Subject: Palletizing robot for our hire fleet

We hire out packing-line equipment to feed mills and fertiliser plants. They want a robot arm that stacks 25 kg woven bags on pallets. We need about 120 a year. It should sit in the middle of the market, clearly cheaper than a general-purpose six-axis robot.

The bags are 750 mm long, 400 to 460 mm wide and 110 to 160 mm thick. They arrive on 60 mm rollers at 116 mm pitch, with 150 mm free below the roller tops. We want 360 bags an hour, two shifts a day. Bag centres lie 1.3 to 2.3 m from the robot's axis, and pallets may stand up to 140 degrees to either side of the pick-up. Stacks reach 1.6 m above the floor, pallet included. Headroom is 3.2 m.

Each robot changes site several times a year, and the crews are not gentle. It must travel in one piece, weigh no more than 1,100 kg without its cabinet, and stand on a base of at most 1.5 by 1.2 m, held by four M20 floor anchors. Sites are indoors, dusty, and between 0 and 40 °C. They supply 380 V three-phase and air at 6 bar.

If power or air fails, the arm must stay up and the bag must stay held. Safety is to ISO 10218-1. Our other grippers have six M10 threads and a 10 mm dowel hole on a 125 mm circle, round a 92 mm bore. They must fit as well.

We know you as a steel fabricating and machining shop. We will not pay for casting patterns or press tools, and you have one assembly bay with a hoist, so please plan for that.

**Design reasoning**

**What hangs on the wrist**

The bag is the smaller part of the load. A gripper that reaches under a 750 mm bag comes to about 71 kg, so 96 kg hangs on the flange. With 22 kg of wrist, the arm's end carries 118 kg.

Open jaws sweep about 500 mm below the flange. The flange must therefore work from about 0.65 m above the floor, for the first layer, to about 2.05 m, to carry a bag over a full stack. That is 1.4 m of height and 1.0 m of radius.

**An arm moved by two slides**

A gantry that serves pallets on both sides at 2.3 m would span 4.6 m and could not travel in one piece. An arm with a geared shoulder must hold 118 × 9.81 × 2.3 = 2.7 kN m there at rest. That takes a reducer 2.7 times the rating of the one that turns the whole robot, and the elbow needs another.

A pantograph needs neither. One slide moves the foot of the front arm level, and the other moves the foot of the rear arm upright. The forearm is 1,860 mm long with a 310 mm tail, so the wrist moves six times the reach slide and five times the lift slide. Height and radius stay independent, and the weight at the wrist loads only the lift.

A ratio of four would lower the lift force, but 1.4 m of height would then take 470 mm of slide instead of 280. We keep six, and build 250 mm of reach and 360 mm of lift. That gives the wrist 1,500 by 1,800 mm.

**Reach and lift drives**

The lift holds 118 × 9.81 × 5 = 5.8 kN. A 2 kW servo with 6.4 N m, a 60:26 belt and a 10 mm lead give 8.1 kN rated after losses. Reach has a 1.5 kW servo and a 2:1 belt, for 5.2 kN. Both use 32 mm ball screws and size 30 rails, so rail blocks and screw bearings are shared as spares.

The lift's brake sits on the screw, not behind the belt. Its 32 N m hold 32 × 2π / 0.010 = 20 kN. An encoder on the screw is compared with the motor's, and drops the brake if the belt fails.

**Turning, and stopping the turn**

A bag at full reach gives about 954 kg m², an estimate. To turn 90° in 1.8 s takes 4 × 1.57 / 1.8² = 1.9 rad/s², or about 1,850 N m. The 59:1 hollow reducer allows 2,450 N m at peak and 1,000 rated. A separate slewing ring with a 400 mm raceway carries weight and tipping. A 1.21 mm spring steel plate passes the torque between the two, and flexes with any difference in height.

The range is 165° each way, with polyurethane buffers at 166°. They are sized for about 40°/s. A sensor and cam therefore start a monitored slow-down at 105°, from 120 to 30°/s.

**Arms and pivots**

Both arms are 101.6 mm square tube with forked ends. The rear arm has 3 mm walls. The front one has 5 mm, because it carries the slew torque: even 2,450 N m taken by it alone gives 2.45 × 10⁶ / (2 × 96.6² × 5) = 26 MPa of shear in the square tube.

The forearm is a box of 3 mm plate, 96 mm wide and 174 mm deep at the elbow. There, 118 × 9.81 × 1.55 = 1.8 kN m acts at rest. The pivot's hole leaves a section modulus of about 42 cm³, with the welded-in boss not counted, so the stress is 43 MPa.

Pins are 40 mm, of ground 42CrMo4. Most turn in pairs of tapered roller bearings behind lip seals, with a grease nipple for each pair. The front arm's foot has two sealed spherical roller bearings, which align themselves.

**A level wrist without a motor**

A motor could level the wrist, but it would add weight where every kilogram counts five times. Two rods and a triangle at the elbow do it instead, as two parallelograms in series. Threaded studs on the rods set the level. The one wrist motor, 750 W through 50:1, only turns the gripper.

**Holding a woven bag**

Suction leaks through woven cloth and draws in dust. Side clamps squeeze the filling out of shape. We carry the bag from below: two jaws with eight 16 mm stainless fingers each, at 116 mm pitch, pass between the rollers. Opening them drops the bag in place. They sweep about 80 mm below the roller tops.

A 63 mm cylinder at 5 bar pushes with 1.56 kN on a 73 mm lever, so it holds a jaw shut with 114 N m before friction. A bag at full reach and full slew speed asks for about 102, an estimate. The margin is thin, and a bag thrown off at speed can hurt someone. Before release the cylinders must grow to 80 mm bore, for 114 × 80² / 63² = 184 N m, with yoke, crank and key to suit. Their bodies are about 95 mm square, against 75. In the present place the inner trunnion block would stand about 6 mm into the width nut's post, and the barrel would rub on the yoke as it swings. The layout of both jaw carriers has therefore still to be worked out, and with it the weight that it adds to the lift's load. Double-solenoid valves behind a non-return valve keep the jaws shut when power or air fails. A handwheel sets the width once the clamp screws are slackened. The press plates go down at 1.5 bar only, so they steady the bag without forcing the jaws open.

**Welded, then machined**

At 120 a year, with no patterns or press tools, plate is laser or plasma cut and tube is sawn. Parts are welded first and machined afterwards, so weld distortion is cut away. Each body wall gets both rail seats and its lower edge in one set-up. The left wall is the datum. Shims ground to suit, nominally 1 mm, take up the rest at the right-hand rail blocks. Covers are folded 1.5 mm sheet. The gripper's plates are aluminium, to spare the lift. Motors, reducers, rails, screws, bearings and cylinders are bought.

**Cables through the middle**

Twelve cables and lines rise through a tube of 56 mm bore in the hollow reducer. Between a gland beside the pedestal and one above the turntable, about half a metre hangs free and takes the twist. That is at most about 350° a metre, and the cable is rated for 360. The wrist's lines climb the front arm in a conduit. A latched coupling lets that harness be changed alone.

**Building and moving it**

Pedestal, ring and turntable come first. The left wall follows on its dowels, then both slides, then the right wall against the cross members. Arms, wrist, levelling rods and gripper follow, and the covers go on last. One hoist is enough. Whether one bay can turn out ten robots a month has still to be worked out from the assembly times.

Six screws release the gripper, once its tubes and cable are unplugged. For transport, swivel rings go into M24 threads in the anchor holes, which the M20 anchors pass freely. The robot must not hang from them without the lifting frame, which is still to be designed. The two lifting eyes on top are for the bare turning frame only.

**Check against the brief**

- Payload of 25 kg: missed as yet. The drives carry it, by the figures above, but the jaws need the larger cylinders, and their hold is to be tested with them.
- Bag sizes: met. The fingers span 828 mm, the inside width at the tines sets from about 360 to 510 mm, and the press plates suit 89 to 189 mm of thickness.
- Rollers: pitch and depth are met. The fingers have 20 mm on each side in the 56 mm gaps, and sweep 80 of the 150 mm below. The conveyor's side frames must stand clear of the open jaws, which are up to about 1.0 m wide. We have yet to ask the buyer for the width between the frames.
- Radius of 1.3 to 2.3 m: met, with 1.11 to 2.61 m at every height.
- Turn of 140° each way: met, with 165°.
- Stacks of 1.6 m: met. At the top the open jaws clear layers up to about 1.75 m.
- Headroom of 3.2 m: met. The wrist's side plates reach 2.64 m, and its lines loop a little above that.
- 360 bags an hour: to be tested. With 90° turns at full reach on every cycle, the slew reducer would run at about its rated torque, so longer turns there must be slower.
- Mass of 1,100 kg: estimated at 900 to 980 kg, to be weighed.
- Base: met, at 1,280 × 1,040 mm on four M20 anchors.
- Travel in one piece: missed as yet, as the slings pull at the base, below the centre of gravity. A robot that tips over in them can crush someone, so before release it needs a lifting frame that steadies it above that point, one more thing for the crews to carry. Where the frame holds the robot, how the arm is folded in it and its strength for up to 980 kg have to be worked out, and the lift is then to be tested.
- Other grippers: met. The flange has the 125 mm circle, the dowel and a 92 mm spigot.
- Power or air failure: slew, reach and lift have brakes and the jaws stay shut. To be tested.
- ISO 10218-1, two-shift life and temperature: to be tested, once the safety functions' performance levels and the lives of welds, screws and bearings are worked out.
- Supply: met. The motors run on 380 V, and the jaws' figures hold at 5 bar.
- Price: not costed. The cost at 120 a year must be set against that of a six-axis robot.

Some weak spots stay open. The slew buffers depend on the speed monitor: at 120°/s they would meet nine times the energy of 40°/s, so the monitor has to be proved before release. If the lift belt breaks, the wrist drops about 60 mm before the brake holds, and a risk assessment must settle whether the brake has to act sooner. In a crash past the reach limit with the wrist high, the rear arm dents the cover, which must be cut back there. The covers have vents and an open slot for the arms, so dust gets in, and the rail wipers and bearing seals must deal with it. The ball nuts have wipers too, and the lift's brake a dust ring, as dust would otherwise grind the ball tracks and foul the brake's lining. A run in feed and fertiliser dust is needed to show whether all this is enough, or the slot needs a bellows. The model still has the 63 mm cylinders with their yoke, crank and key, and lacks the lifting frame.

design.py (build123d, millimetres) builds the pieces and their assembly, and ends with product, the parts list, where each made piece names the folder of its shop programs. Its other words: bodies: what moves as one, the first standing still; joins: how the copies of a body hold; joints: a tree, each at 0 in the pose drawn; stops: copies that meet at the end of a range; loops: pins that close a linkage; couples: gears, screws, belts and cables; cables: drawn only; order: each copy with the way it comes from, and how far; show: about six seconds of the product at work; stands: false if it is held, hung or bolted down; mounted: what a wall, door or bench holds; carries: the load of its use; yearly: how many are made in a year; spec: the ratings, loads, sizes and flows of such a product; drives: what moves each axis; tools: tool points with their payload; tolerances: datums, sizes and fits that matter, by piece. Part 1 of 6:

FILE: design.py
"""Four-axis pantograph palletizer for 25 kg bags, with a clamshell finger gripper.

Two ball-screw slides in the slewing body move the feet of two upright arms. The linkage gives the wrist six times the
travel of the reach slide and five times that of the lift slide; two parallelograms in series keep it level.
Pins: A rear arm foot, B short link on the rear arm, C rear arm top, D front arm foot, E elbow, F wrist;
K, J lower levelling rod; H, G upper levelling rod.
"""
import math
from collections import defaultdict
from contextlib import contextmanager
from functools import cache

from build123d import *


X, Y, Z = Vector(1, 0, 0), Vector(0, 1, 0), Vector(0, 0, 1)
UP, DOWN = (Align.CENTER, Align.CENTER, Align.MIN), (Align.CENTER, Align.CENTER, Align.MAX)
CUT = Mode.SUBTRACT


def polar(radius, angle):
    return Vector(radius * math.cos(math.radians(angle)), radius * math.sin(math.radians(angle)))


def circle_of(diameter, count, start=0):
    return [polar(diameter / 2, start + 360 * k / count) for k in range(count)]


def grid(xs, ys):
    return [Vector(x, y) for x in xs for y in ys]


def both(size):
    return (-size, size)


def row(count, pitch):
    return [(k - (count - 1) / 2) * pitch for k in range(count)]


# Stock plate and sheet
SHEET, T3, T6, T8, T10, T16, T19, T25, T32, T38 = 1.52, 3.04, 6.35, 7.94, 9.53, 15.88, 19.05, 25.4, 31.75, 38.1
BEND_RADIUS = {SHEET: 2, T3: 3.5}
LEAD_IN = 0.5
SEAT_DEPTH = 1

# ISO metric threads, ISO 273 clearance holes, ISO 4762 heads and keys, ISO 4032 nuts, ISO 7089 washers.
# Every screw without a lock washer goes in with medium-strength thread locker.
PITCH = {3: 0.5, 4: 0.7, 5: 0.8, 6: 1, 8: 1.25, 10: 1.5, 12: 1.75, 16: 2, 20: 2.5, 24: 3}
CORE = {3: 2.5, 4: 3.3, 5: 4.2, 6: 5, 8: 6.8, 10: 8.5, 12: 10.2, 16: 14, 20: 17.5, 24: 21}
CLEAR = {3: 3.4, 4: 4.5, 5: 5.5, 6: 6.6, 8: 9, 10: 11, 12: 13.5, 16: 17.5, 20: 22}
HEAD = {3: 5.5, 4: 7, 5: 8.5, 6: 10, 8: 13, 10: 16, 12: 18, 16: 24, 20: 30}
HEX_KEY = {3: 2.5, 4: 3, 5: 4, 6: 5, 8: 6, 10: 8, 12: 10, 16: 14, 20: 17}
COUNTERBORE = {5: 10, 6: 11, 8: 15, 10: 18, 12: 20, 16: 26}
NUT = {4: (7, 3.2), 8: (13, 6.8), 12: (18, 10.8), 20: (30, 18)}
THIN_NUT = {12: 6, 20: 10}
LOCK_WASHER = {6: (6.4, 11, 0.7), 8: (8.4, 15, 0.8), 20: (21, 33, 1.4)}
AIR_PORT = (9.728, 0.907)  # G1/8
WASHER = {8: (8.4, 16, 1.6), 20: (21, 37, 3)}
DOWEL, SUPPORT_DOWEL, DOWEL_L, DOWEL_IN = 10, 8, 30, 16
TIGHT, SLIP = 0.03, 0.02  # a seat for a pressed ring or dowel is so much under its size; one for a dowel that slips, so much over
KEYWAY_DEPTH, KEYSEAT_DEPTH = 3.3, 5  # DIN 6885, in hub and shaft

# Linkage, as (x, z) in the plane of the arm
PANTOGRAPH = 6
FRONT_ARM = 1400  # D to E
TAIL = 310  # C to E, and the short link
REAR_ARM = FRONT_ARM * PANTOGRAPH / (PANTOGRAPH - 1)
FOREARM = TAIL * PANTOGRAPH
ARM_ANGLE, FOREARM_ANGLE = 89, -15
D = Vector(75, 719)
E = D + polar(FRONT_ARM, ARM_ANGLE)
C = E - polar(TAIL, FOREARM_ANGLE)
F = C + polar(FOREARM, FOREARM_ANGLE)
A = C - polar(REAR_ARM, ARM_ANGLE)
B = D - polar(TAIL, FOREARM_ANGLE)
LOWER_CRANK, UPPER_CRANK = Vector(-208, 50), Vector(150, 168)
K, J, H, G = D + LOWER_CRANK, E + LOWER_CRANK, E + UPPER_CRANK, F + UPPER_CRANK
BASE_YAW, GRIPPER_YAW = 4, 5
SLEW_RANGE, WRIST_RANGE = 165, 180
REACH_RANGE, LIFT_RANGE = (-107, 143), (-145, 215)  # in all four corners the links clear each other and the covers, and the gripper turns freely

# Base
FLOOR_PLATE, FLOOR_OFFSET, ANCHOR_EDGE = (1280, 1040), 90, 45
ANCHORS = grid(both(FLOOR_PLATE[0] / 2 - ANCHOR_EDGE), [FLOOR_OFFSET + y for y in both(FLOOR_PLATE[1] / 2 - ANCHOR_EDGE)])
HOIST_THREAD = 24  # in the anchor holes
FOOT_FLANGE, FOOT_CORNER, FOOT_BORE, FOOT_PAD, FOOT_RELIEF = 560, 14, 360, 110, 4
FOOT_BOLTS = grid(both(235), both(235))
FOOT_TOP = T19 + T32
PEDESTAL_D, PEDESTAL_H, CABLE_PORT = 420, 140, (130, 76)  # inside the skirt
RING_SEAT_D, RING_SEAT_DRAINS, DRAIN = 506, circle_of(340, 6), 9
RING_PILOT, TORQUE_PLATE, TORQUE_PLATE_ROOM = 4, 1.21, 1.5
RING_Z = FOOT_TOP + PEDESTAL_H + T25 - RING_PILOT
RING_OUTER, RING_RACE, RING_BORE, RING_HEIGHT, RING_STEP, RING_BALL = 493, 400, 307, 70, 10, 25
RING_OUTER_BOLTS, RING_INNER_BOLTS = circle_of(457, 12, 15), circle_of(343, 12, 15)
REDUCER_D, REDUCER_CARRIER, REDUCER_SPIGOT, REDUCER_SHAFT, REDUCER_RATIO = 230, 170, 184, 80, 59
CARRIER_BOLTS, CASE_BOLTS = circle_of(132, 8), circle_of(207, 8, 22.5)
INPUT_COLLAR = (100, 20, 10)
CABLE_TUBE_D, CABLE_TUBE_WALL, CABLE_TUBE_L = 60.325, 2, 171
BUNDLE_R = 20  # the cables lie in a ring in the tube
GLAND_THREAD, GLAND_HEAD, GLAND_NUT = (63, 1.5, 12), (70, 14), 7  # M63 x 1.5 cable gland
GATE_Y, GATE_H, GATE_FOOT, BUNDLE_SAG = 222, PEDESTAL_H / 2, 56, 56
GATE_SCREWS = grid(both(24), [GATE_Y + GATE_FOOT - 11])
EARTH_STUD, TURRET_EARTH_STUD = Vector(-70, 312), Vector(-130, -40)
SLEW_STOP, STOP_ANGLE, STOP_RADIUS, STOP_Z = 166, 157, 298, 32  # the slew at which the dog meets a buffer, and the buffers' place over the ring seat
SLEW_BUFFER, STOP_BAR, STOP_POST_H, STOP_DOG_H, STOP_DOG_R = (50, 45, 12), 57.15, 57, 50.8, 301
STOP_EAR, SKIRT_NOTCH = ((240, 54), (336, 29)), (12, 135)  # the ear's root and tip; the notch's half angle and floor
ZONE_ANGLE, ZONE_RADIUS = 105, 134  # beyond this slew either way the zone sensor stands over its cam
SLEW_TARGET, TARGET_RISE, SLEW_OVERRUN = 1, 6, 0.5  # the limit sensors see this screw of the outer ring, so many degrees past the range
TARGET_TOP = RING_HEIGHT - RING_STEP - 1 + TARGET_RISE  # that screw and the zone cam end at one level, under all three sensors
ZONE_CAM_H = TARGET_TOP - RING_PILOT
SKIRT_R, SKIRT_H, SKIRT_ARC, SKIRT_GAP = 262, 220, 155, 0.1
SKIRT_SCREW_ANGLE, SKIRT_SCREW_HEIGHTS = 2, (32, 163)
LIP_RADII, LIP_SCREW_R, LIP_SCREW_ANGLES = (255, 279), 271, (4, 53, 102, 151)
STRAP_ARC, STRAP_H = 8, 200
BOX_WIDTH, BOX_BACK, BOX_DEPTH, BOX_H, BOX_FOOT, BOX_GAP = 216, 385, 140, 205, 30, 1.5
BOX_SCREWS = grid(both(BOX_WIDTH / 2 + 20), (300, 360))
SOCKET_WINDOW, SOCKET_SCREWS, SOCKET_SPOTS, AIR_INLET = (112, 35), grid(both(65), both(16)), grid([-18], (85, 145)), Vector(76, 115)
SOCKET_SHELL = 44

# Turning frame
TABLE_Z = RING_Z + RING_HEIGHT + TORQUE_PLATE - RING_PILOT
TABLE_TOP = TABLE_Z + T25
TABLE_SIZE, TABLE_CORNER, TABLE_DRAINS = (680, 576), 20, grid(both(300), (-160, 0, 150))
TABLE_WINDOW, TABLE_PAD_Y = 240, 203
WALL_Z = TABLE_TOP - SEAT_DEPTH
BRIDGE_ANGLE, BRIDGE_R, BRIDGE_H, BRIDGE_W, BRIDGE_FOOT = -45, 116, 70, 84, 38
BRIDGE_SCREWS = grid([BRIDGE_R + 25], both(24))
WALL_Y = 250
WALL_FOOT, WELD_GROOVE = (600, 44.45, 18), (8, 3)
FOOT_Y = WALL_Y - 26
WALL_SCREWS_X, WALL_DOWELS_X = (*both(245), *both(90)), both(180)
COLUMN_X, COLUMN_STEP = (-345, -168), 620
DECK_TOP, GUSSET = 672, ((20, 672), (COLUMN_X[1], 1020))
WALL_WINDOWS = [((-110, 455), (100, 190)), ((185, 455), (290, 190))]
PIN_WINDOW = 64
TIE_HOLE, WALL_TIE_HOLES = 9, [Vector(p) for p in [(-250, 350), (-250, 600), (-215, 700), (-225, 1130), (-110, 860), (-10, 400), (-10, 650), (360, 520)]]
RIB_X, RIB_Z, RIB_L = -333, 335, 865
EYE_X, EYE_Y, EYE_BLOCK, EYE_ANGLES, EYE_THREAD, EYE_SPACER = -260, 222, (38.1, 25.4), (40, -30), 16, (25, 29)
REAR_PLATE_X, REAR_PLATE_Z = -380, (390, 540)

# Slides: size 30 profile rails, 32 x 10 ball screws (DIN 69051 nut)
RAIL_SECTION, RAIL_PITCH, RAIL_SCREW_SEAT = (28, 26), 80, 14
BLOCK_SIZE, BLOCK_SCREWS, BLOCK_THREAD, BLOCK_BODY = (97.4, 60, 45), grid(both(20), both(20)), 10, 70
RAIL_Y = WALL_Y + SEAT_DEPTH
SIDE_T = 21  # a carriage's side plate, faced after welding
CHEEK_Y = RAIL_Y - BLOCK_SIZE[2] - SIDE_T  # the inner face of the left one, which is the datum
GUIDE_SHIM = 1  # on each right-hand block; ground to suit, 0.5 to 1.5
RIGHT_CHEEK_Y = CHEEK_Y - GUIDE_SHIM
SCREW_D, SCREW_LEAD, JOURNAL, SCREW_END = 32, 10, 25, 20
BRAKE_SEAT, BRAKE_KEY, BRAKE_HUB, HUB_GAP = 17, 5, (34, 24), 3  # the hub stops on the seat's shoulder, so far clear of its bracket
ENCODER_SHAFT, ENCODER_BODY, ENCODER_GAP, ENCODER_SCREWS = (8, 22), (38, 26), 10, grid([0], both(29))
NUT_BODY, NUT_FLANGE, NUT_LENGTH = 50, (80, 62, 12), 80
NUT_SEAT, NUT_BORE = (82, 1.5), 51
NUT_BOLTS = [polar(32.5, side + a) for side in (0, 180) for a in (-45, 0, 45)]
THRUST_BEARING, FLOAT_BEARING, JAW_BEARING = (25, 62, 17), (20, 47, 14), (25, 52, 15)
DISC_SPRING = (46.5, 30.5, 0.6, 1.1)  # fitted; 1.5 high when free
THRUST_BLOCK, THRUST_REACH, THRUST_PILOT, THRUST_CLEAR = (101.6, 102), 58, 3, 52
THRUST_SCREWS, THRUST_WALL_SCREWS = grid(both(41), both(31)), grid(both(28), (9, T38 - 9))
THRUST_DOWELS_X, STEADY_DOWELS_X, FRONT_PLATE_DOWELS_Z = both(42), (-15, 46), (495, 630)
THRUST_SHIM = (50, 61.9, 0.5)  # DIN 988; chosen 0.05 thicker than the gap, so that the block's screws clamp the outer rings
BUFFER, REACH_BUFFER, LONG_BUFFER = (30, 55), (40, 60), (40, 75)  # the larger two give 16 before their carriage meets steel
SENSOR_L, SENSOR_GAP, SENSOR_PITCH = 66, 2, 1
SENSOR_OVERRUN, BUFFER_OVERRUN = 1, 3  # past the end of its range a slide first trips its sensor, and then meets its buffers
REACH_STOPS, LIFT_STOPS = ((low - BUFFER_OVERRUN, high + BUFFER_OVERRUN) for low, high in (REACH_RANGE, LIFT_RANGE))
REACH_RAIL, REACH_RAIL_Z, REACH_BLOCKS, REACH_SCREW_Z = 520, 608, both(70), 505
REACH_MID = D.X + sum(REACH_RANGE) / 2
SADDLE_Z, SADDLE_FRONT, SADDLE_REAR, SADDLE_NOTCH = 640, 117, -120, (-45, 95)
SADDLE_SIDE_Z, NUT_HANGER_X, NUT_HANGER_W, NUT_HANGER_DROP = (576, 665), 68, (100, 130), 60
HANGER_GUSSET, HANGER_GUSSET_Y = (105, 10, 140), 42.5  # along the saddle, at the toe, and down the hanger
REAR_BUFFERS, FRONT_BUFFERS = grid(both(28), [-38]), grid(both(28), [85])  # from the reach screw
FRONT_PLATE_X = D.X + REACH_STOPS[1] + NUT_HANGER_X + T25 + LONG_BUFFER[1]
FRONT_PLATE_SCREWS_Z = (460, 560, 650)
TAIL_BAR_X, TAIL_BAR_Z = D.X + REACH_STOPS[0] + NUT_HANGER_X - REACH_BUFFER[1], (427, 497)
REACH_SENSORS = grid((D.X + REACH_RANGE[0] + SADDLE_REAR - SENSOR_OVERRUN, D.X + REACH_RANGE[1] - SADDLE_REAR + SENSOR_OVERRUN), [652])
LIFT_RAIL, LIFT_RAIL_X, LIFT_BLOCKS = 680, -305, (55, 220)
LIFT_MID = A.Y + sum(LIFT_RANGE) / 2 + sum(LIFT_BLOCKS) / 2
LIFT_SCREW = Vector(A.X, RAIL_Y - THRUST_REACH)
BEAM, BEAM_AT, LIFT_LUG_Y, LIFT_GUSSET = (50.8, 63.5), Vector(-107, -13), 30, (88, 20, 230)  # the gusset's foot, top and height
SHELF_Z, SHELF_EDGE, LOWER_BUFFER_X = 255, 31, 42
HEAD_Z = A.Y + LIFT_STOPS[1] + SHELF_Z + T25 + LONG_BUFFER[1]
STEADY_Z = A.Y + LIFT_STOPS[0] + SHELF_Z - BUFFER[1]
BRAKE_Z, BRAKE_SIZE, BRAKE_SCREWS = HEAD_Z + T19 + 44, (110, 42), circle_of(96, 3, 90)
BRACKET_SCREWS_X, HEAD_SCREWS_X = both(30), (-60, 15)
# The lower sensor sees the nut shelf's underside, the upper one the top of the ball nut's flange
LIFT_SENSORS = grid([A.X], (A.Y + LIFT_RANGE[0] + SHELF_Z - SENSOR_OVERRUN, A.Y + LIFT_RANGE[1] + SHELF_Z + T25 - NUT_SEAT[1] + NUT_FLANGE[2] + SENSOR_OVERRUN))

# Belt drives: 130 mm servo flange (110 spigot, 145 bolt circle, 22 shaft), HTD belts
SERVO_FLANGE, SERVO_SPIGOT, SERVO_BOLTS, SERVO_SHAFT, SERVO_EAR = 130, 110, circle_of(145, 4, 45), (22, 57), 12
SERVO_L, BRAKED_SERVO_L, SERVO_CORE = 185, 225, (66, 80)
TENSION_TRAVEL, TENSION_SLOT = 6, 9.525
PULLEY_W, PULLEY_GAP, BELT_W = 32, 3, 25
SLEW_BELT, SLEW_CENTRES, SLEW_MOTOR_ANGLE = (8, 60, 24), 268.1, 26.6  # pitch and teeth; 880 long
SCREW_PULLEY = (5, 60)
REACH_BELT, REACH_CENTRES, REACH_MOTOR_ANGLE = (*SCREW_PULLEY, 30), 186, 205  # 600 long
LIFT_BELT, LIFT_CENTRES, LIFT_MOTOR_ANGLE = (*SCREW_PULLEY, 26), 185.5, 176  # 590 long
SLEW_MOTOR = polar(SLEW_CENTRES, SLEW_MOTOR_ANGLE)
POST_D, POST_H = 24, 55
FRONT_TIE_HOLES, HEAD_TIE_HOLES = grid(both(226), (520, 610)) + grid(both(52), [640]), [Vector(-102, -35), Vector(-102, 28), Vector(0, -41)]
TAIL_TIE_HOLES, REAR_TIE_HOLES = grid((-210, -70, 70, 210), [sum(TAIL_BAR_Z) / 2]), grid((-220, 0, 220), [sum(REAR_PLATE_Z) / 2])
PLATE_TIE_HOLES = [Vector(160, 125), Vector(200, 42), Vector(321, 122)]
POSTS = [Vector(150, 180), Vector(235, 30), Vector(324, 60), Vector(324, 185)]
BOARD_SIZE, BOARD_HOLES, BOARD_AT, STANDOFF = (130, 70), grid(both(60), both(30)), Vector(-190, 780), 8
SENSOR_PLUGS, ENCODER_PLUG, BRAKE_PLUG, TRUNK_PLUG = grid([x - 12 for x in row(7, 12)], [-26]), Vector(37.5, -26), Vector(49.5, -26), Vector(0, 26)
BOARD_BOX, BOARD_BOX_WALL, LID_SCREWS = (150, 110, 26), 2, grid(both(69), both(49))
SENSOR_LEAD_D, ENCODER_LEAD_D, BRAKE_LEAD_D, PLUG_HEIGHT = 3.5, 4.5, 5, 5

# Covers: the flat face's corners as (x, z), then a 45 degree bevel out to the band
COVER_Y, BEVEL, SLOT_Y, SEAM_GAP = 312, 35, 172, 0.5
COVER_BOTTOM = TABLE_Z - SHEET
COVER_FACE = [Vector(p) for p in [(301, COVER_BOTTOM), (423, 403), (423, 958), (-133, 1215), (-416, 1215), (-456, 1089), (-456, 452), (-358, COVER_BOTTOM)]]
COVER_TOP = COVER_FACE[3].Y + BEVEL
BAND_Y = COVER_Y - BEVEL - 1.1
FRONT_SILL, REAR_SILL = 789, 865
SEAM_SCREW_Y, FRONT_SEAM_Z, REAR_SEAM_Z, LAP_W = 20, (416, 586, 756), (468, 648, 828), 54
COVER_LIP, COVER_SCREW_Y, COVER_SCREWS_X = 50, 277, (-215, 215)
VENT_X, VENT_Z, VENT_D, VENT_PITCH, VENT_COUNT = -28, (380, 424, 468), 5, (8.5, 7.5), 31

# Arms: 40 mm pins in pairs of 30208 tapered roller bearings; the front arm stands on two sealed spherical roller bearings
TUBE, TUBE_WALL, TUBE_CORNER = 101.6, 3, 8
FORK = TUBE / 2 + T32  # outer face of a fork
REAR_TUBE, FRONT_TUBE = (750, REAR_ARM - 180), (140, FRONT_ARM - 205)
FRONT_WALL = 5  # of the front arm's tube and legs, which carry the slew torque
REAR_CHEEK, FRONT_CHEEK, CHEEK_POCKET = 267, 335, (70, 23)
VENT_HOLE = 6  # in each closed section
PIN_BUSH_D = 60
LEG_W, LEG_WALL, LEG_CORNER, FRONT_LEG_CORNER, LEG_EYE, REAR_LEG, FRONT_LEG = 114.3, 3, 4, 6, 60, 885, 470
PIN_D, PIN_PLAY, PIN_SCREWS = 40, 0.02, grid(both(10), [0])
PIN_FIT, PIN_RELIEF = 14, 44  # a fork's bore fits over so much from its inner face, and is opened out beyond
TAPER, CUP_W, CONE_W, SEAL = (40, 80, 19.75), 16, 18, (55, 7)
BOSS_D, BOSS_L, BOSS_BORE, BOSS_SHOULDER = 96, 99, 27, 68
CIRCLIP, CIRCLIP_GROOVE = (69.5, 2.5), (83.5, 2.65)  # DIN 472, 80 x 2.5
CONE_Y = BOSS_L / 2 - BOSS_BORE + TAPER[2]  # a cone's outer face
CONE_SPACER, SPACER_COLLAR = (48, 2 * (CONE_Y - CONE_W)), (79, 4)
FORK_PLAY = 0.05
PIVOT_SHIM, SHIM_SEAT = (40.1, 50, 2), (50.4, 1)  # DIN 988 rings, chosen from 1.2 to 3 in steps of 0.1 to fill each fork, and the spot face that holds them
SHIM_PROUD = PIVOT_SHIM[2] - SHIM_SEAT[1]
SPACER_L = TUBE / 2 - SHIM_PROUD - FORK_PLAY - CONE_Y
SHOULDER_BEARING, LUG_RELIEF = (40, 80, 28), (56, 90, 1)
NIPPLE_HOLE = 16
SHIM_L = T32 - BOSS_BORE
SLEEVE_D, SLEEVE_L = 50, T32 - T10
LUG_Y = FORK - BOSS_BORE + SHOULDER_BEARING[2] + FORK_PLAY + SHIM_PROUD
SHORT_PIN, LONG_PIN = 163, 186
FOOT_PIN = 199
CAP_D, ELBOW_CAP_D, WRIST_CAP_D, CAP_T = 84, 94, 56, 9
BOX_SIDE, BOX_HALF, BOX_CROWN = T3, 54, 122  # forearm plate, half depth at the pins, crown over the elbow
FOREARM_W = 96
LINK_W = 40
ROD_D, ROD_WALL, ROD_Y = 25.4, 3, 121
ROD_END, ROD_END_L, BALL_W = (50, 18), 77, 25  # SI 20 rod end, M20 x 1.5
ROD_HEAD, HEAD_BEARING = (50.8, 125), (42, 16)  # the upper rod's wrist end
STUD_SIZE, STUD_THREAD, STUD_RUN_OUT, STUD_OUT, STUD_COLLAR, STUD_SPIGOT = (20, 1.5), 48, 3, 20, 14, 20
TRIANGLE_Y = FORK + (SLEEVE_L - T16) / 2
BUSH_D, CRANK_BOSS, CRANK_EYE_R = 56, (30, 20.5), 30

# Wrist, from pin F
WRIST_AXIS, WRIST_FRONT, WRIST_FLOOR, WRIST_FLOOR_REAR, WRIST_SHOULDER = 153, 218, -62, 72, 95
WRIST_NOSE_R, WRIST_TOP_R, TIE_BAR_D = 45, 32, 32
WRIST_Y = FORK - T10
GEAR_BODY, GEAR_FLANGE, GEAR_OUTPUT, GEAR_ABOVE, GEAR_BELOW, WRIST_RATIO = 110, (145, 8), 80, 66, 37, 50
GEAR_BOLTS, OUTPUT_BOLTS, WRIST_MOTOR_BOLTS = circle_of(131, 8, 22.5), circle_of(63, 6), circle_of(90, 4, 45)
WRIST_MOTOR = (80, 122)
TOOL_FLANGE, TOOL_NECK, TOOL_WEB, TOOL_PILOT = (150, 16), 92, 13, 3
TOOL_DROP = 83
TOOL_BOLTS, TOOL_DOWEL = circle_of(125, 6), polar(62.5, 30)  # ISO 9409-1 bolt circle
VALVE_SIZE, VALVE_Z, VALVE_SCREWS = (84, 110, 44), 30, grid(both(30), both(61))
CLIP_TAB, CLIP_TAB_AHEAD, SERVICE_LOOP_Y = (42, 30), 15, 215  # the wrist's lines swing out so far on their way to its clip

# Gripper: u across the jaws, v along them, z from the top of the profiles
PROFILE, PROFILE_L, PROFILE_V, END_CAP = (40, 80), 812, 203, 4
SLOT_W, SLOT_LIP, SLOT_INSIDE, SLOT_DEPTH = 8.2, 4.3, 19, 12
SLOTS_Z, SLIDE_PLAY = (-20, -60), 0.1
GRIPPER_PLATE_U, PLATE_SCREWS = 140, grid((*both(115), *both(40)), both(PROFILE_V))
HINGE = Vector(222, -152)
HANGER_V, HANGER_U, HANGER_BOTTOM = PROFILE_V + PROFILE[0] / 2, (104, 156, 280), -198
SHOE_SCREWS_U, SHOE_L, SHOE_SCREW_SINK = (176, 260), 120, 9
YOKE_Z, YOKE_U, YOKE_SCREWS_U = -150, (38, 104, 170), (118, 156)
SHAFT_D, LEVER_V, HUB_R, KEY, KEYSEAT_L = 31.75, 245, 42, (10, 8, 36), 46
SHAFT_JOURNAL = JAW_BEARING[0] - 0.02
LEVER_CLAMP, LEVER_CLAMP_SCREWS = (50, 20), circle_of(37.5, 8)
CRANK_HUB_R, CRANK_STEP = 29, 28
CRANK_R, CRANK_LEAN, CYLINDER_V, TRUNNION_U, CLEVIS_PIN = 80, 30, 80, 60, 16
CRANK_BUSH = (CLEVIS_PIN, 20, 15)
CRANK_PIN = HINGE + polar(CRANK_R, 90 + CRANK_LEAN)
JAW_LEAN, JAW_RANGE = 42, (-9, 52)  # the fingers' upper legs from the vertical; closing is positive
BARREL, BARREL_FRONT, BARREL_REAR, TRUNNION_BLOCK, JAW_BORE = 75, 22, 128, 44, 63
FINGER_D, FINGER_OFFSET, FINGER_TOP, FINGER_KNEE, FINGER_TINE, FINGER_BEND, FINGER_R = 15.875, 26, 90, 262, 182, 80, 24
FINGERS_V = row(8, 116)
BAR_AT, BAR_SECTION, BAR_L, BAR_GROOVE = (105, 204), (T32, T19), 880, 3
BAR_FACE = FINGER_OFFSET + FINGER_D / 2 - BAR_GROOVE
FINGER_COLLAR, COLLAR_SCREW_L = (24, 21), 6
COLLAR_SCREWS_Z = [FINGER_COLLAR[1] / 2 + z for z in both(5.5)]
LEVER_BACK = (78, 66)
PRESS_U, PRESS_BODY, PRESS_STROKE, PRESS_PLATE, PRESS_SCREWS_Z = 128, (46, 93, 170), 100, (90, 690), (-180, -100)
PRESS_V = HANGER_V + T19 + PRESS_BODY[1] / 2
LEAD_Z, LEAD_D, LEAD_PITCH, WIDTH_RANGE, HANDWHEEL_U, HANDWHEEL_D = -38, 16, 2, (-15, 60), -368, 80
LEAD_NUT, COLLAR, LEAD_BUSH = (22, 44, 8, 32), (30, 10), (20, 20)
NUT_POST_U = LEAD_BUSH[1] / 2 + 3 + COLLAR[1] - WIDTH_RANGE[0] + LEAD_NUT[3] - LEAD_NUT[2] - T19
MANIFOLD_U, MANIFOLD_SIZE = 305, (72, 30, 26)
SENSOR_BOX, SENSOR_BOX_U, SENSOR_BOX_SCREWS = (28, 110, 20), 118, grid([0], both(48))

# Conduit
CONDUIT_D, CONDUIT_Y, TIE = 42, -135, (5, 1.2)
CLIP_SCREWS, TAB_W, TAB_END = both(14), 34, 24
BRACKET_TABS, BRACKET_BACK, BRACKET_L = (-98, -204), 52, (-42, -275)  # below pin E
CLIP_AT, CLIP_BACK = Vector(545, -24), 26  # along and across the front arm
FOOT_CLIP_AT = Vector(230, -24)
P_CLIP, P_CLIP_EAR = (24, 1, 15), 22  # bore, strip, width
RIGHT_CLIPS, LEFT_CLIPS = grid([-85], [700]), grid([-180], (585, 840))
MAST_X, MAST_Z, MAST_SCREWS = (33, 135), (558, 1012), grid((55, 115), (575, 645))
MAST_CLIPS, LOOP_CLIP = grid([45], (880, 1000)), Vector(120, 1000)
COUPLING, COUPLING_AT, COUPLING_SCREWS = (43, 100, 30), Vector(-85, 605), grid(both(28), [-35])
ROD_TIES = [(265, 45), (545, -15), (765, -35), (950, -45), (1315, 25)]  # along the upper rod, and round it


# ---------------------------------------------------------------- features


def at(height, spots):
    """Spots on a face that looks up."""
    return [Pos(p.X, p.Y, height) for p in spots]


def under(height, spots):
    """Spots on a face that looks down."""
    return [Pos(p.X, p.Y, height) * Rot(180, 0, 0) for p in spots]


def facing(point, way, x_dir=None):
    """A spot on a face that looks along way."""
    return Location(Plane(origin=point, x_dir=x_dir, z_dir=way))


def tapped(size, depth=None):
    if depth is None:
        Hole(size / 2)
    else:
        Cylinder(size / 2, depth, align=DOWN, mode=CUT)
        Cylinder(CORE[size] / 2, depth + 3 * PITCH[size], align=DOWN, mode=CUT)


def clearance(size):
    Hole(CLEAR[size] / 2)


def counterbored(size, depth=None):
    CounterBoreHole(CLEAR[size] / 2, COUNTERBORE[size] / 2, depth or size + 1)


def seat(diameter, depth):
    """A bore with a lead-in."""
    Cylinder(diameter / 2, depth, align=DOWN, mode=CUT)
    Cone(diameter / 2, diameter / 2 + LEAD_IN, LEAD_IN, align=DOWN, mode=CUT)


def outline(points, corner=0):
    with BuildSketch() as sketch:
        Polygon(*[(p[0], p[1]) if isinstance(p, tuple) else (p.X, p.Y) for p in points], align=None)
        if corner:
            fillet(sketch.vertices(), corner)
    face = sketch.face()
    return face if face.normal_at().Z > 0 else -face


def half_section(*points):
    """The (radius, z) outline of a turned piece."""
    return Plane.XZ * outline(points)


def wrap(*discs):
    """The outline of a band drawn tight round discs (centre, radius) that are listed anticlockwise."""
    runs = []
    for (a, ra), (b, rb) in zip(discs, discs[1:] + discs[:1]):
        a, b = Vector(a), Vector(b)
        out = math.degrees(math.atan2((b - a).Y, (b - a).X) - math.acos((ra - rb) / (b - a).length))
        runs.append((a + polar(ra, out), b + polar(rb, out), out, b, rb))
    with BuildSketch() as sketch:
        with BuildLine():
            for (start, end, out, centre, radius), (onward, _, next_out, _, _) in zip(runs, runs[1:] + runs[:1]):
                Line(start, end)
                if radius:
                    ThreePointArc(end, centre + polar(radius, out + (next_out - out) % 360 / 2), onward)
        make_face()
    return sketch.face()


def sector(inner, outer, start, end):
    with BuildSketch() as sketch:
        with BuildLine():
            for radius in (inner, outer):
                CenterArc((0, 0), radius, start, end - start)
            for angle in (start, end):
                Line(polar(inner, angle), polar(outer, angle))
        make_face()
    face = sketch.face()
    return face if face.normal_at().Z > 0 else -face


def bend(sheet, a, b, angle, thickness):
    """Folds the edge a to b of a sheet that lies to its left on the plane given. Gives the leg's plane: x outward, y from a."""
    a, b, normal, radius = sheet.from_local_coords(a), sheet.from_local_coords(b), sheet.z_dir, BEND_RADIUS[thickness]
    along = (b - a).normalized()
    hinge = Axis(a + normal * (thickness + radius), -along) if angle > 0 else Axis(a - normal * radius, along)
    revolve(Face(Wire.make_polygon([a, b, b + normal * thickness, a + normal * thickness])), hinge, abs(angle))
    turned = lambda v: v.rotate(Axis((0, 0, 0), hinge.direction), abs(angle))
    return Plane(hinge.position + turned(a - hinge.position), x_dir=turned(along.cross(normal)), z_dir=turned(normal))


def setback(angle, thickness):
    return (BEND_RADIUS[thickness] + thickness) * math.tan(math.radians(abs(angle) / 2))


def heading(a, b):
    return math.degrees(math.atan2((b - a).Y, (b - a).X))


def servo_mount(centre, belt_angle):
    """A slot for a servo's spigot, along which its belt is tensioned."""
    with Locations(centre):
        SlotCenterToCenter(TENSION_TRAVEL, SERVO_SPIGOT + 0.6, rotation=belt_angle, mode=CUT)


def servo_bolt_slots(centre, belt_angle):
    with BuildSketch() as sketch:
        with Locations(*[centre + p for p in SERVO_BOLTS]):
            SlotCenterToCenter(TENSION_TRAVEL, TENSION_SLOT, rotation=belt_angle)
    return sketch.sketch


def thrust_mount(centre):
    """The pilot for the outer thrust bearing, on a plate's underside, and the screws of its block."""
    with Locations(*under(0, [centre])):
        seat(THRUST_BEARING[1], THRUST_PILOT + THRUST_SHIM[2])
        Hole(THRUST_CLEAR / 2)
    with Locations(*at(T19, [centre + p for p in THRUST_SCREWS])):
        counterbored(8)


def float_seat():
    """The bearing slides in it, against a disc spring."""
    seat(FLOAT_BEARING[1], FLOAT_BEARING[2] + DISC_SPRING[3])
    Hole(12.5)


def keyway(bore):
    """DIN 6885 keyway toward +x."""
    Box(bore / 2 + KEYWAY_DEPTH, KEY[0], 4 * T38, align=(Align.MIN, Align.CENTER, Align.CENTER), mode=CUT)


def dowel_seat():
    """Drilled and reamed through the wall's hole at the trial assembly, once the ball screw is clocked parallel to its rails."""
    Cylinder((SUPPORT_DOWEL - TIGHT) / 2, DOWEL_IN + 1, align=DOWN, mode=CUT)


def shim_seat():
    """Spot-faced in a fork's inner face after welding, square to the bore."""
    Cylinder(SHIM_SEAT[0] / 2, SHIM_SEAT[1], align=UP, mode=CUT)


def fork_bore():
    """For a pin, in a side of a fork whose inner face lies on z = 0."""
    with Locations((0, 0, T32)):
        Hole(PIN_RELIEF / 2, T32 - PIN_FIT)
    with Locations((0, 0, PIN_FIT)):
        seat(PIN_D, PIN_FIT)
    shim_seat()


@cache
def ring(bore, outside, length, edge=LEAD_IN):
    with BuildPart() as part:
        Cylinder(outside / 2, length, align=UP)
        Hole(bore / 2)
        if edge:
            chamfer(part.edges().filter_by(GeomType.CIRCLE), edge)
    return part.part


# ---------------------------------------------------------------- base


@cache
def make_floor_plate():
    """Four swivel rings for hoisting the whole robot go into the anchor holes, whose thread the M20 anchors pass.
    It must not hang from them without a lifting frame that steadies it above its centre of gravity, which is still to be designed."""
    with BuildPart() as part:
        with BuildSketch():
            with Locations((0, FLOOR_OFFSET)):
                RectangleRounded(*FLOOR_PLATE, 5)
        extrude(amount=T19)
        with Locations(*ANCHORS):
            tapped(HOIST_THREAD)
        with Locations(*FOOT_BOLTS):
            tapped(20)
        with Locations(*BOX_SCREWS, EARTH_STUD):
            tapped(6)
    return part.part


LIP_SCREWS = [polar(LIP_SCREW_R, side * angle - 90) for side in (-1, 1) for angle in LIP_SCREW_ANGLES]


@cache
def make_foot_flange():
    """It stands on four corner pads."""
    with BuildPart() as part:
        with BuildSketch() as plan:
            Rectangle(FOOT_FLANGE, FOOT_FLANGE)
            chamfer(plan.vertices(), FOOT_CORNER)
            Circle(FOOT_BORE / 2, mode=CUT)
        extrude(amount=T32)
        with BuildSketch():
            for angle in (0, 90):
                Rectangle(FOOT_FLANGE, FOOT_FLANGE - 2 * FOOT_PAD, rotation=angle)
        extrude(amount=FOOT_RELIEF, mode=CUT)
        with Locations(*FOOT_BOLTS):
            clearance(20)
        with Locations(*at(T32, LIP_SCREWS)):
            tapped(5, 12)
        with Locations(*at(T32, GATE_SCREWS)):
            tapped(6, 14)
    return part.part


PEDESTAL_SEAM = 0.3


@cache
def make_pedestal_shell():
    outer, port = PEDESTAL_D / 2, math.degrees(CABLE_PORT[0] / PEDESTAL_D)
    with BuildPart() as part:
        extrude(sector(outer - T10, outer, -90 + PEDESTAL_SEAM, 270 - PEDESTAL_SEAM), PEDESTAL_H)
        extrude(Pos(0, 0, (PEDESTAL_H - CABLE_PORT[1]) / 2) * sector(outer - 2 * T10, outer + T10, 90 - port, 90 + port), CABLE_PORT[1], mode=CUT)
    return part.part


RING_RECESS, CARRIER_RECESS, TABLE_RECESS = (RING_OUTER + 0.2, RING_RACE - 10), REDUCER_CARRIER + 0.04, RING_RACE - 0.3


@cache
def make_ring_seat():
    """Its ear reaches out through the skirt, and carries the stop post."""
    with BuildPart() as part:
        with BuildSketch():
            Circle(RING_SEAT_D / 2)
            add(outline([*STOP_EAR, *[(x, -y) for x, y in reversed(STOP_EAR)]]), rotation=STOP_ANGLE)
        extrude(amount=T25)
        with BuildSketch(Plane.XY.offset(T25)):
            Circle(RING_RECESS[0] / 2)
            Circle(RING_RECESS[1] / 2, mode=CUT)
            Circle(CARRIER_RECESS / 2)
        extrude(amount=-RING_PILOT, mode=CUT)
        Hole(CABLE_TUBE_D / 2 + 0.15)
        with Locations(*RING_SEAT_DRAINS):
            Hole(DRAIN / 2)
        with Locations(*RING_OUTER_BOLTS):
            tapped(16)
        with Locations(*CARRIER_BOLTS):
            tapped(12)
    return part.part


STOP_BUFFER_SPOTS = [facing((0, side * T25 / 2, STOP_Z), Y * side) for side in (-1, 1)]


@cache
def make_stop_post():
    """A buffer is screwed to each side. Pressed in by 18, it takes 250 J at 31 kN: a bag at full reach and 40 degrees a second, against the 30 that the end zone lets through."""
    with BuildPart() as part:
        Box(STOP_BAR, T25, STOP_POST_H, align=UP)
        with Locations(STOP_BUFFER_SPOTS[0]):
            tapped(8)
    return part.part


DOG_SLANT = 180 - SLEW_STOP
DOG_HALF = (polar(STOP_DOG_R, DOG_SLANT).Y - T25 / 2 - SLEW_BUFFER[1]) / polar(1, DOG_SLANT).X


@cache
def make_stop_dog():
    """Hangs under the turntable, +x outward; its slanted sides meet the buffers flat."""
    flare = math.tan(math.radians(DOG_SLANT))
    side = [(x, DOG_HALF + x * flare) for x in both(STOP_BAR / 2)]
    with BuildPart() as part:
        extrude(outline(side + [(x, -y) for x, y in reversed(side)]), STOP_DOG_H)
    return part.part


ZONE_CAM_ARC, ZONE_SENSOR = (ZONE_ANGLE - 90, 270 - ZONE_ANGLE), polar(ZONE_RADIUS, -90)


@cache
def make_zone_cam():
    """Stands between reducer and slewing ring. It begins 61 degrees before each buffer; a stop from top speed, with a bag at full reach, takes 55."""
    with BuildPart() as part:
        extrude(sector(ZONE_RADIUS - T10 / 2, ZONE_RADIUS + T10 / 2, *ZONE_CAM_ARC), ZONE_CAM_H)
    return part.part


@cache
def make_target_washer():
    return ring(CLEAR[16], HEAD[16], TARGET_RISE)


@cache
def make_torque_plate():
    """Takes the reducer's torque to the slewing ring. It flexes with a difference in their heights, so that the ring alone bears weight and tilt."""
    with BuildPart() as part:
        add(ring(REDUCER_SPIGOT + 2, RING_RACE - 1, TORQUE_PLATE, 0))
        with Locations(*RING_INNER_BOLTS):
            clearance(16)
        with Locations(*CASE_BOLTS):
            clearance(10)
        with Locations(ZONE_SENSOR):
            clearance(16)
    return part.part


@cache
def make_cable_gate():
    """Grips the cables before the pedestal's port. From here to the cable bridge they hang free, half a metre that takes the slew's twist."""
    half, low = BRIDGE_W / 2, setback(90, T3) - GATE_H
    with BuildPart() as part:
        with BuildSketch():
            Circle(half)
            Rectangle(BRIDGE_W, -low, align=(Align.CENTER, Align.MAX))
            Circle(GLAND_THREAD[0] / 2 + 0.25, mode=CUT)
        extrude(amount=T3)
        foot, length = bend(Plane.XY, (-half, low), (half, low), 90, T3), GATE_FOOT - setback(90, T3)
        extrude(foot * outline([(0, 0), (length, 0), (length, BRIDGE_W), (0, BRIDGE_W)]), T3)
        with Locations(*[facing((p.X, -GATE_H, p.Y - GATE_Y), Y) for p in GATE_SCREWS]):
            Hole(CLEAR[6] / 2, 5)
    return part.part


@cache
def make_cable_tube():
    return ring(CABLE_TUBE_D - 2 * CABLE_TUBE_WALL, CABLE_TUBE_D, CABLE_TUBE_L, 0)


def skirt_spots(side):
    return [facing(polar(SKIRT_R, side * SKIRT_SCREW_ANGLE - 90) + Z * z, polar(1, side * SKIRT_SCREW_ANGLE - 90)) for z in SKIRT_SCREW_HEIGHTS]


@cache
def make_front_skirt():
    with BuildPart() as part:
        extrude(sector(SKIRT_R - SHEET, SKIRT_R, SKIRT_GAP - 90, SKIRT_ARC - 90), SKIRT_H)
        with Locations(*skirt_spots(1)):
            Hole(CLEAR[5] / 2, 5)
    return part.part


@cache
def make_rear_skirt():
    half, floor = SKIRT_NOTCH
    with BuildPart() as part:
        add(mirror(make_front_skirt(), Plane.YZ, mode=Mode.PRIVATE))
        extrude(Pos(0, 0, floor) * sector(SKIRT_R - T6, SKIRT_R + T6, STOP_ANGLE - half, STOP_ANGLE + half), SKIRT_H, mode=CUT)
    return part.part


@cache
def make_skirt_lip():
    with BuildPart() as part:
        extrude(sector(*LIP_RADII, SKIRT_GAP, SKIRT_ARC - SKIRT_GAP), T3)
        with Locations(*[polar(LIP_SCREW_R, angle) for angle in LIP_SCREW_ANGLES]):
            clearance(5)
    return part.part


@cache
def make_skirt_strap():
    outer = SKIRT_R - SHEET
    with BuildPart() as part:
        extrude(sector(outer - T6, outer, -90 - STRAP_ARC / 2, -90 + STRAP_ARC / 2), STRAP_H)
        with Locations(*skirt_spots(1), *skirt_spots(-1)):
            Hole(5 / 2, 10)
    return part.part


@cache
def make_connector_box():
    """The back lies on z = 0 with its outside down; y is the height over the floor plate."""
    knee = setback(90, T3)
    half, top, relief = BOX_WIDTH / 2 - knee, BOX_H - knee, 4
    over_flange, foot_l = T32 + T3 + 2 - knee, BOX_BACK - FOOT_FLANGE / 2 - knee - 4
    with BuildPart() as part:
        with BuildSketch():
            Polygon((-half, knee), (half, knee), (half, top), (-half, top), align=None)
            with Locations(*SOCKET_SPOTS):
                RectangleRounded(*SOCKET_WINDOW, 3, mode=CUT)
            with Locations(AIR_INLET):
                Circle(10.25, mode=CUT)
        extrude(amount=T3)
        roof = bend(Plane.XY, (half - relief, top), (relief - half, top), 90, T3)
        with BuildSketch(roof):
            Rectangle(BOX_DEPTH + 20, 2 * (half - relief), align=Align.MIN)
            with Locations((BOX_BACK - knee, half - relief)):
                Circle(RING_OUTER / 2 + BOX_GAP, mode=CUT)
        extrude(amount=T3)
        tall, deep = top - relief - knee, BOX_DEPTH
        wall = [(0, 0), (foot_l, 0), (foot_l, over_flange), (deep, over_flange), (deep, tall), (0, tall)]
        right = bend(Plane.XY, (half, knee), (half, top - relief), 90, T3)
        extrude(right * outline(wall), T3)
        left = bend(Plane.XY, (-half, top - relief), (-half, knee), 90, T3)
        extrude(left * outline([(x, tall - y) for x, y in wall]), T3)
        for side, a, b in ((right, (relief, 0), (foot_l, 0)), (left, (foot_l, tall), (relief, tall))):
            foot = bend(side, a, b, -90, T3)
            extrude(foot * outline([(0, 0), (BOX_FOOT, 0), (BOX_FOOT, foot_l - relief), (0, foot_l - relief)]), T3)
        with Locations(*[facing((p.X, 0, BOX_BACK - p.Y), Y) for p in BOX_SCREWS]):
            Hole(CLEAR[6] / 2, 5)
        with Locations(*[spot + p for spot in SOCKET_SPOTS for p in SOCKET_SCREWS]):
            Hole(CLEAR[4] / 2, 5)
    return part.part


# ---------------------------------------------------------------- turning frame

TARGET_AT = RING_OUTER_BOLTS[SLEW_TARGET]
SLEW_SENSORS = [TARGET_AT.rotate(Axis.Z, side * (SLEW_RANGE + SLEW_OVERRUN + math.degrees(HEAD[16] / 2 / TARGET_AT.length))) for side in (1, -1)] + [ZONE_SENSOR]


@cache
def make_turntable():
    with BuildPart() as part:
        with BuildSketch() as plan:
            Rectangle(*TABLE_SIZE)
            chamfer(plan.vertices(), TABLE_CORNER)
            Circle(TABLE_WINDOW / 2, mode=CUT)
        extrude(amount=T25)
        Cylinder(TABLE_RECESS / 2, RING_PILOT, align=UP, mode=CUT)
        Cylinder(RING_BORE / 2, RING_PILOT + TORQUE_PLATE_ROOM, align=UP, mode=CUT)
        with Locations(*at(T25, grid([0], both(TABLE_SIZE[1] / 2)))):
            Box(TABLE_SIZE[0], TABLE_SIZE[1] - 2 * TABLE_PAD_Y, 2 * SEAT_DEPTH, mode=CUT)  # pads for the walls
        with Locations(*RING_INNER_BOLTS):
            clearance(16)
        with Locations(*grid(WALL_SCREWS_X, both(FOOT_Y)), *SLEW_SENSORS):
            tapped(12)
        with Locations(*POSTS):
            tapped(10)
        with Locations(*grid(COVER_SCREWS_X, both(COVER_SCREW_Y))):
            tapped(8)
        with Locations(*at(T25, grid(WALL_DOWELS_X, both(FOOT_Y)))):
            Hole((DOWEL - TIGHT) / 2)
        with Locations(TURRET_EARTH_STUD, *[p.rotate(Axis.Z, BRIDGE_ANGLE) for p in BRIDGE_SCREWS]):
            tapped(6)
        with Locations(*TABLE_DRAINS):
            Hole(DRAIN / 2)
    return part.part


REACH_RAIL_SCREWS = grid([REACH_MID + x for x in row(REACH_RAIL // RAIL_PITCH + 1, RAIL_PITCH)], [REACH_RAIL_Z])
LIFT_RAIL_SCREWS = grid([LIFT_RAIL_X], [LIFT_MID + z for z in row(LIFT_RAIL // RAIL_PITCH + 1, RAIL_PITCH)])
TAIL_BAR_SCREWS_Z, REAR_PLATE_SCREWS_Z = (TAIL_BAR_Z[0] + 15, TAIL_BAR_Z[1] - 15), (REAR_PLATE_Z[0] + 25, REAR_PLATE_Z[1] - 25)
FRONT_PLATE_SCREWS = grid([FRONT_PLATE_X + T19 / 2], FRONT_PLATE_SCREWS_Z)
CROSS_SCREWS = grid([TAIL_BAR_X - T25 / 2], TAIL_BAR_SCREWS_Z) + grid([REAR_PLATE_X - T19 / 2], REAR_PLATE_SCREWS_Z)
THRUST_ON_WALL = [Vector(A.X + p.X, HEAD_Z - T38 + p.Y) for p in THRUST_WALL_SCREWS]
BRACKETS_ON_WALL = grid([A.X + x for x in BRACKET_SCREWS_X], (STEADY_Z - T19 / 2, BRAKE_Z + T19 / 2)) + grid([A.X + x for x in HEAD_SCREWS_X], [HEAD_Z + T19 / 2])
RAIL_SEAT = (RAIL_SECTION[0] + 2, 9)  # width and corner; the rail lies against one shoulder
RAIL_SEATS = [(Vector(REACH_MID, REACH_RAIL_Z + 1), REACH_RAIL + 2 * RAIL_SEAT[1], 0), (Vector(LIFT_RAIL_X + 1, LIFT_MID), LIFT_RAIL + 2 * RAIL_SEAT[1], 90)]
# Landings for what is bolted to a wall, in the plane of the rail seats: centre, length, width and direction
CROSS_LANDINGS = [(Vector(FRONT_PLATE_X + 15, FRONT_PLATE_SCREWS_Z[1]), 290, 40, 90), (Vector(TAIL_BAR_X - T25 / 2, sum(TAIL_BAR_Z) / 2), 90, 32, 90), (Vector(REAR_PLATE_X - 15, sum(REAR_PLATE_Z) / 2), 170, 40, 90)]
LIFT_LANDINGS = [(Vector(A.X + 7, STEADY_Z - T19 / 2), 122, 30, 0), (Vector(A.X - 20, HEAD_Z + (T19 - T38) / 2), 182, 66, 0), (Vector(A.X + 5, BRAKE_Z + T19 / 2), 138, 30, 0)]
CROSS_DOWELS = grid([FRONT_PLATE_X + T19 / 2], FRONT_PLATE_DOWELS_Z) + [Vector(TAIL_BAR_X - T25 / 2, sum(TAIL_BAR_Z) / 2)]
LIFT_DOWELS = grid([A.X + x for x in THRUST_DOWELS_X], [HEAD_Z - T38 / 2]) + grid([A.X + x for x in STEADY_DOWELS_X], [STEADY_Z - T19 / 2])

def wall_blank(inner, landings, dowels):
    """A side wall in the arm's (x, z), with the seats of both rails and the landings on its face at the height inner."""
    rear, front, top = REAR_PLATE_X - T19 - 6, FRONT_PLATE_X + T19 + 6, COVER_TOP - SHEET
    with BuildPart() as part:
        with BuildSketch():
            Polygon((-WALL_FOOT[0] / 2, WALL_Z), (WALL_FOOT[0] / 2, WALL_Z), (front, TABLE_TOP + 80), (front, DECK_TOP), *GUSSET, (COLUMN_X[1], top), (COLUMN_X[0], top),
                    (COLUMN_X[0], COLUMN_STEP + 60), (rear, COLUMN_STEP - 40), (rear, TABLE_TOP + 60), align=None)
            for centre, size in WALL_WINDOWS:
                with Locations(centre):
                    RectangleRounded(*size, 30, mode=CUT)
            with Locations(A):
                Circle(PIN_WINDOW / 2, mode=CUT)
            with Locations((A.X + 10, 905)):
                SlotOverall(130, 60, rotation=90, mode=CUT)
        extrude(amount=T16)
        with BuildSketch(Plane.XY.offset(inner)):
            for centre, length, angle in RAIL_SEATS:
                with Locations(centre):
                    RectangleRounded(length, *RAIL_SEAT, rotation=angle)
            for centre, length, width, angle in landings:
                with Locations(centre):
                    RectangleRounded(length, width, RAIL_SEAT[1], rotation=angle)
        extrude(amount=SEAT_DEPTH, both=True, mode=CUT)
        with Locations(*REACH_RAIL_SCREWS, *LIFT_RAIL_SCREWS):
            tapped(8)
        with Locations(*FRONT_PLATE_SCREWS, *CROSS_SCREWS):
            clearance(10)
        with Locations(*dowels):
            Hole((SUPPORT_DOWEL + SLIP) / 2)
        with Locations(*WALL_TIE_HOLES):
            Hole(TIE_HOLE / 2)
    return part.part


@cache
def make_right_wall():
    with BuildPart() as part:
        add(wall_blank(0, CROSS_LANDINGS, CROSS_DOWELS))
        with Locations(*REACH_SENSORS):
            tapped(12)
        with Locations(*[p + X * P_CLIP_EAR for p in RIGHT_CLIPS]):
            tapped(6)
        with Locations(*at(T16, [BOARD_AT + p for p in BOARD_HOLES])):
            tapped(3, 8)
        with Locations(*MAST_SCREWS):
            tapped(8)
        with Locations(*[COUPLING_AT + p for p in COUPLING_SCREWS]):
            tapped(4)
    return part.part


@cache
def make_left_wall():
    with BuildPart() as part:
        add(wall_blank(T16, CROSS_LANDINGS + LIFT_LANDINGS, CROSS_DOWELS + LIFT_DOWELS))
        with Locations(*LIFT_SENSORS):
            tapped(12)
        with Locations(*[p - X * P_CLIP_EAR for p in LEFT_CLIPS]):
            tapped(6)
        with Locations(*THRUST_ON_WALL, *BRACKETS_ON_WALL):
            clearance(10)
    return part.part


@cache
def make_wall_foot():
    """y = 0 lies against the wall."""
    with BuildPart() as part:
        Box(*WALL_FOOT, align=(Align.CENTER, Align.MAX, Align.MIN))
        Box(WALL_FOOT[0], *WELD_GROOVE, align=(Align.CENTER, Align.MAX, Align.MIN), mode=CUT)
        with Locations(*grid(WALL_SCREWS_X, [FOOT_Y - WALL_Y])):
            clearance(12)
        with Locations(*grid(WALL_DOWELS_X, [FOOT_Y - WALL_Y])):
            Hole((DOWEL + SLIP) / 2)
    return part.part


@cache
def make_wall_rib():
    with BuildPart() as part:
        Box(T19, T38, RIB_L, align=UP)
    return part.part


@cache
def make_eye_block():
    """x = 0 lies against the wall. The two eyes lift the bare turning frame, under a spreader."""
    with BuildPart() as part:
        Box(WALL_Y - EYE_Y + 20, *EYE_BLOCK, align=(Align.MIN, Align.CENTER, Align.MIN))
        with Locations((WALL_Y - EYE_Y, 0)):
            tapped(EYE_THREAD)
    return part.part


@cache
def make_eye_spacer():
    """The lifting eye's collar is screwed down tight on it."""
    return ring(EYE_THREAD + 0.5, *EYE_SPACER)


def end_spots(heights, thickness=T19):
    """Spots in both ends of a plate that spans the walls."""
    return [facing((side * RAIL_Y, z, thickness / 2), X * side) for side in (-1, 1) for z in heights]


REACH_SCREW_AT = Vector(0, REACH_SCREW_Z)
REACH_MOTOR = REACH_SCREW_AT + polar(REACH_CENTRES, REACH_MOTOR_ANGLE)


@cache
def make_front_plate():
    """In (y, z); z = 0 is the inner face."""
    low, waist = REACH_MOTOR.Y - 75, FRONT_PLATE_SCREWS_Z[0] - 22
    with BuildPart() as part:
        with BuildSketch():
            Polygon((-RAIL_Y, waist), (REACH_MOTOR.X - 78, low), (REACH_MOTOR.X + 78, low), (40, waist), (RAIL_Y, waist), (RAIL_Y, DECK_TOP), (-RAIL_Y, DECK_TOP), align=None)
            servo_mount(REACH_MOTOR, REACH_MOTOR_ANGLE)
        extrude(amount=T19)
        extrude(servo_bolt_slots(REACH_MOTOR, REACH_MOTOR_ANGLE), T19, mode=CUT)
        thrust_mount(REACH_SCREW_AT)
        with Locations(*[REACH_SCREW_AT + p for p in FRONT_BUFFERS]):
            tapped(8)
        with Locations(*FRONT_TIE_HOLES):
            Hole(TIE_HOLE / 2)
        with Locations(*end_spots(FRONT_PLATE_SCREWS_Z)):
            tapped(10, 24)
        with Locations(*end_spots(FRONT_PLATE_DOWELS_Z)):
            dowel_seat()
    return part.part


@cache
def make_tail_bar():
    """In (y, z); the far end of the reach screw floats in it, and it takes the rear buffers' thrust."""
    low, high = TAIL_BAR_Z
    with BuildPart() as part:
        with BuildSketch():
            Polygon((-RAIL_Y, low), (RAIL_Y, low), (RAIL_Y, high), (48, high), (24, REACH_SCREW_Z + 31), (-24, REACH_SCREW_Z + 31), (-48, high), (-RAIL_Y, high), align=None)
        extrude(amount=T25)
        with Locations(*at(T25, [REACH_SCREW_AT])):
            float_seat()
        with Locations(*[REACH_SCREW_AT + p for p in REAR_BUFFERS]):
            tapped(8)
        with Locations(*TAIL_TIE_HOLES):
            Hole(TIE_HOLE / 2)
        with Locations(*end_spots(TAIL_BAR_SCREWS_Z, T25)):
            tapped(10, 24)
        with Locations(*end_spots([(low + high) / 2], T25)):
            dowel_seat()
    return part.part


@cache
def make_rear_plate():
    with BuildPart() as part:
        with BuildSketch():
            with Locations((0, sum(REAR_PLATE_Z) / 2)):
                Rectangle(2 * RAIL_Y, REAR_PLATE_Z[1] - REAR_PLATE_Z[0])
                with Locations(*grid(both(110), [0])):
                    RectangleRounded(170, 90, 30, mode=CUT)
        extrude(amount=T19)
        with Locations(*REAR_TIE_HOLES):
            Hole(TIE_HOLE / 2)
        with Locations(*end_spots(REAR_PLATE_SCREWS_Z)):
            tapped(10, 24)
    return part.part


@cache
def make_slew_motor_plate():
    with BuildPart() as part:
        with BuildSketch():
            add(outline([(134, 170), (166, 46), (222, 14), (250, 14), (340, 46), (340, 201), (134, 201)], 8))
            servo_mount(SLEW_MOTOR, SLEW_MOTOR_ANGLE)
        extrude(amount=T19)
        extrude(servo_bolt_slots(SLEW_MOTOR, SLEW_MOTOR_ANGLE), T19, mode=CUT)
        with Locations(*POSTS):
            clearance(10)
        with Locations(*PLATE_TIE_HOLES):
            Hole(TIE_HOLE / 2)
    return part.part


@cache
def make_cable_bridge():
    """Reaches over the slew pulley, and holds the cables where they leave the centre tube. Its top lies on z = 0, outside down."""
    knee, half = setback(90, T3), BRIDGE_W / 2
    with BuildPart() as part:
        with BuildSketch():
            Circle(half)
            Rectangle(BRIDGE_R + T3 - knee, BRIDGE_W, align=(Align.MIN, Align.CENTER))
            Circle(GLAND_THREAD[0] / 2 + 0.25, mode=CUT)
        extrude(amount=T3)
        leg, tall = bend(Plane.XY, (BRIDGE_R + T3 - knee, -half), (BRIDGE_R + T3 - knee, half), 90, T3), BRIDGE_H - 2 * knee
        extrude(leg * outline([(0, 0), (tall, 0), (tall, BRIDGE_W), (0, BRIDGE_W)]), T3)
        foot = bend(leg, (tall, 0), (tall, BRIDGE_W), -90, T3)
        extrude(foot * outline([(0, 0), (BRIDGE_FOOT - knee, 0), (BRIDGE_FOOT - knee, BRIDGE_W), (0, BRIDGE_W)]), T3)
        with Locations(*at(BRIDGE_H, BRIDGE_SCREWS)):
            Hole(CLEAR[6] / 2, T3)
    return part.part


@cache
def make_motor_post():
    return ring(CLEAR[10], POST_D, POST_H)


BRACKET_SPOTS = [facing((x, THRUST_REACH, T19 / 2), Y) for x in BRACKET_SCREWS_X]
LIFT_MOTOR = polar(LIFT_CENTRES, LIFT_MOTOR_ANGLE)


@cache
def make_thrust_block():
    """Holds a ball screw's paired bearings; +y is the side that is bolted to the wall."""
    with BuildPart() as part:
        with Locations((0, THRUST_REACH - THRUST_BLOCK[1] / 2)):
            Box(*THRUST_BLOCK, T38, align=UP)
        with Locations((0, 0, T38)):
            seat(THRUST_BEARING[1], 2 * THRUST_BEARING[2] - THRUST_PILOT)
            Hole(THRUST_CLEAR / 2)
        with Locations(*at(T38, THRUST_SCREWS)):
            tapped(8, 20)
        with Locations(*[facing((p.X, THRUST_REACH, p.Y), Y) for p in THRUST_WALL_SCREWS]):
            tapped(10, 23)
        with Locations(*[facing((x, THRUST_REACH, T38 / 2), Y) for x in THRUST_DOWELS_X]):
            dowel_seat()
    return part.part
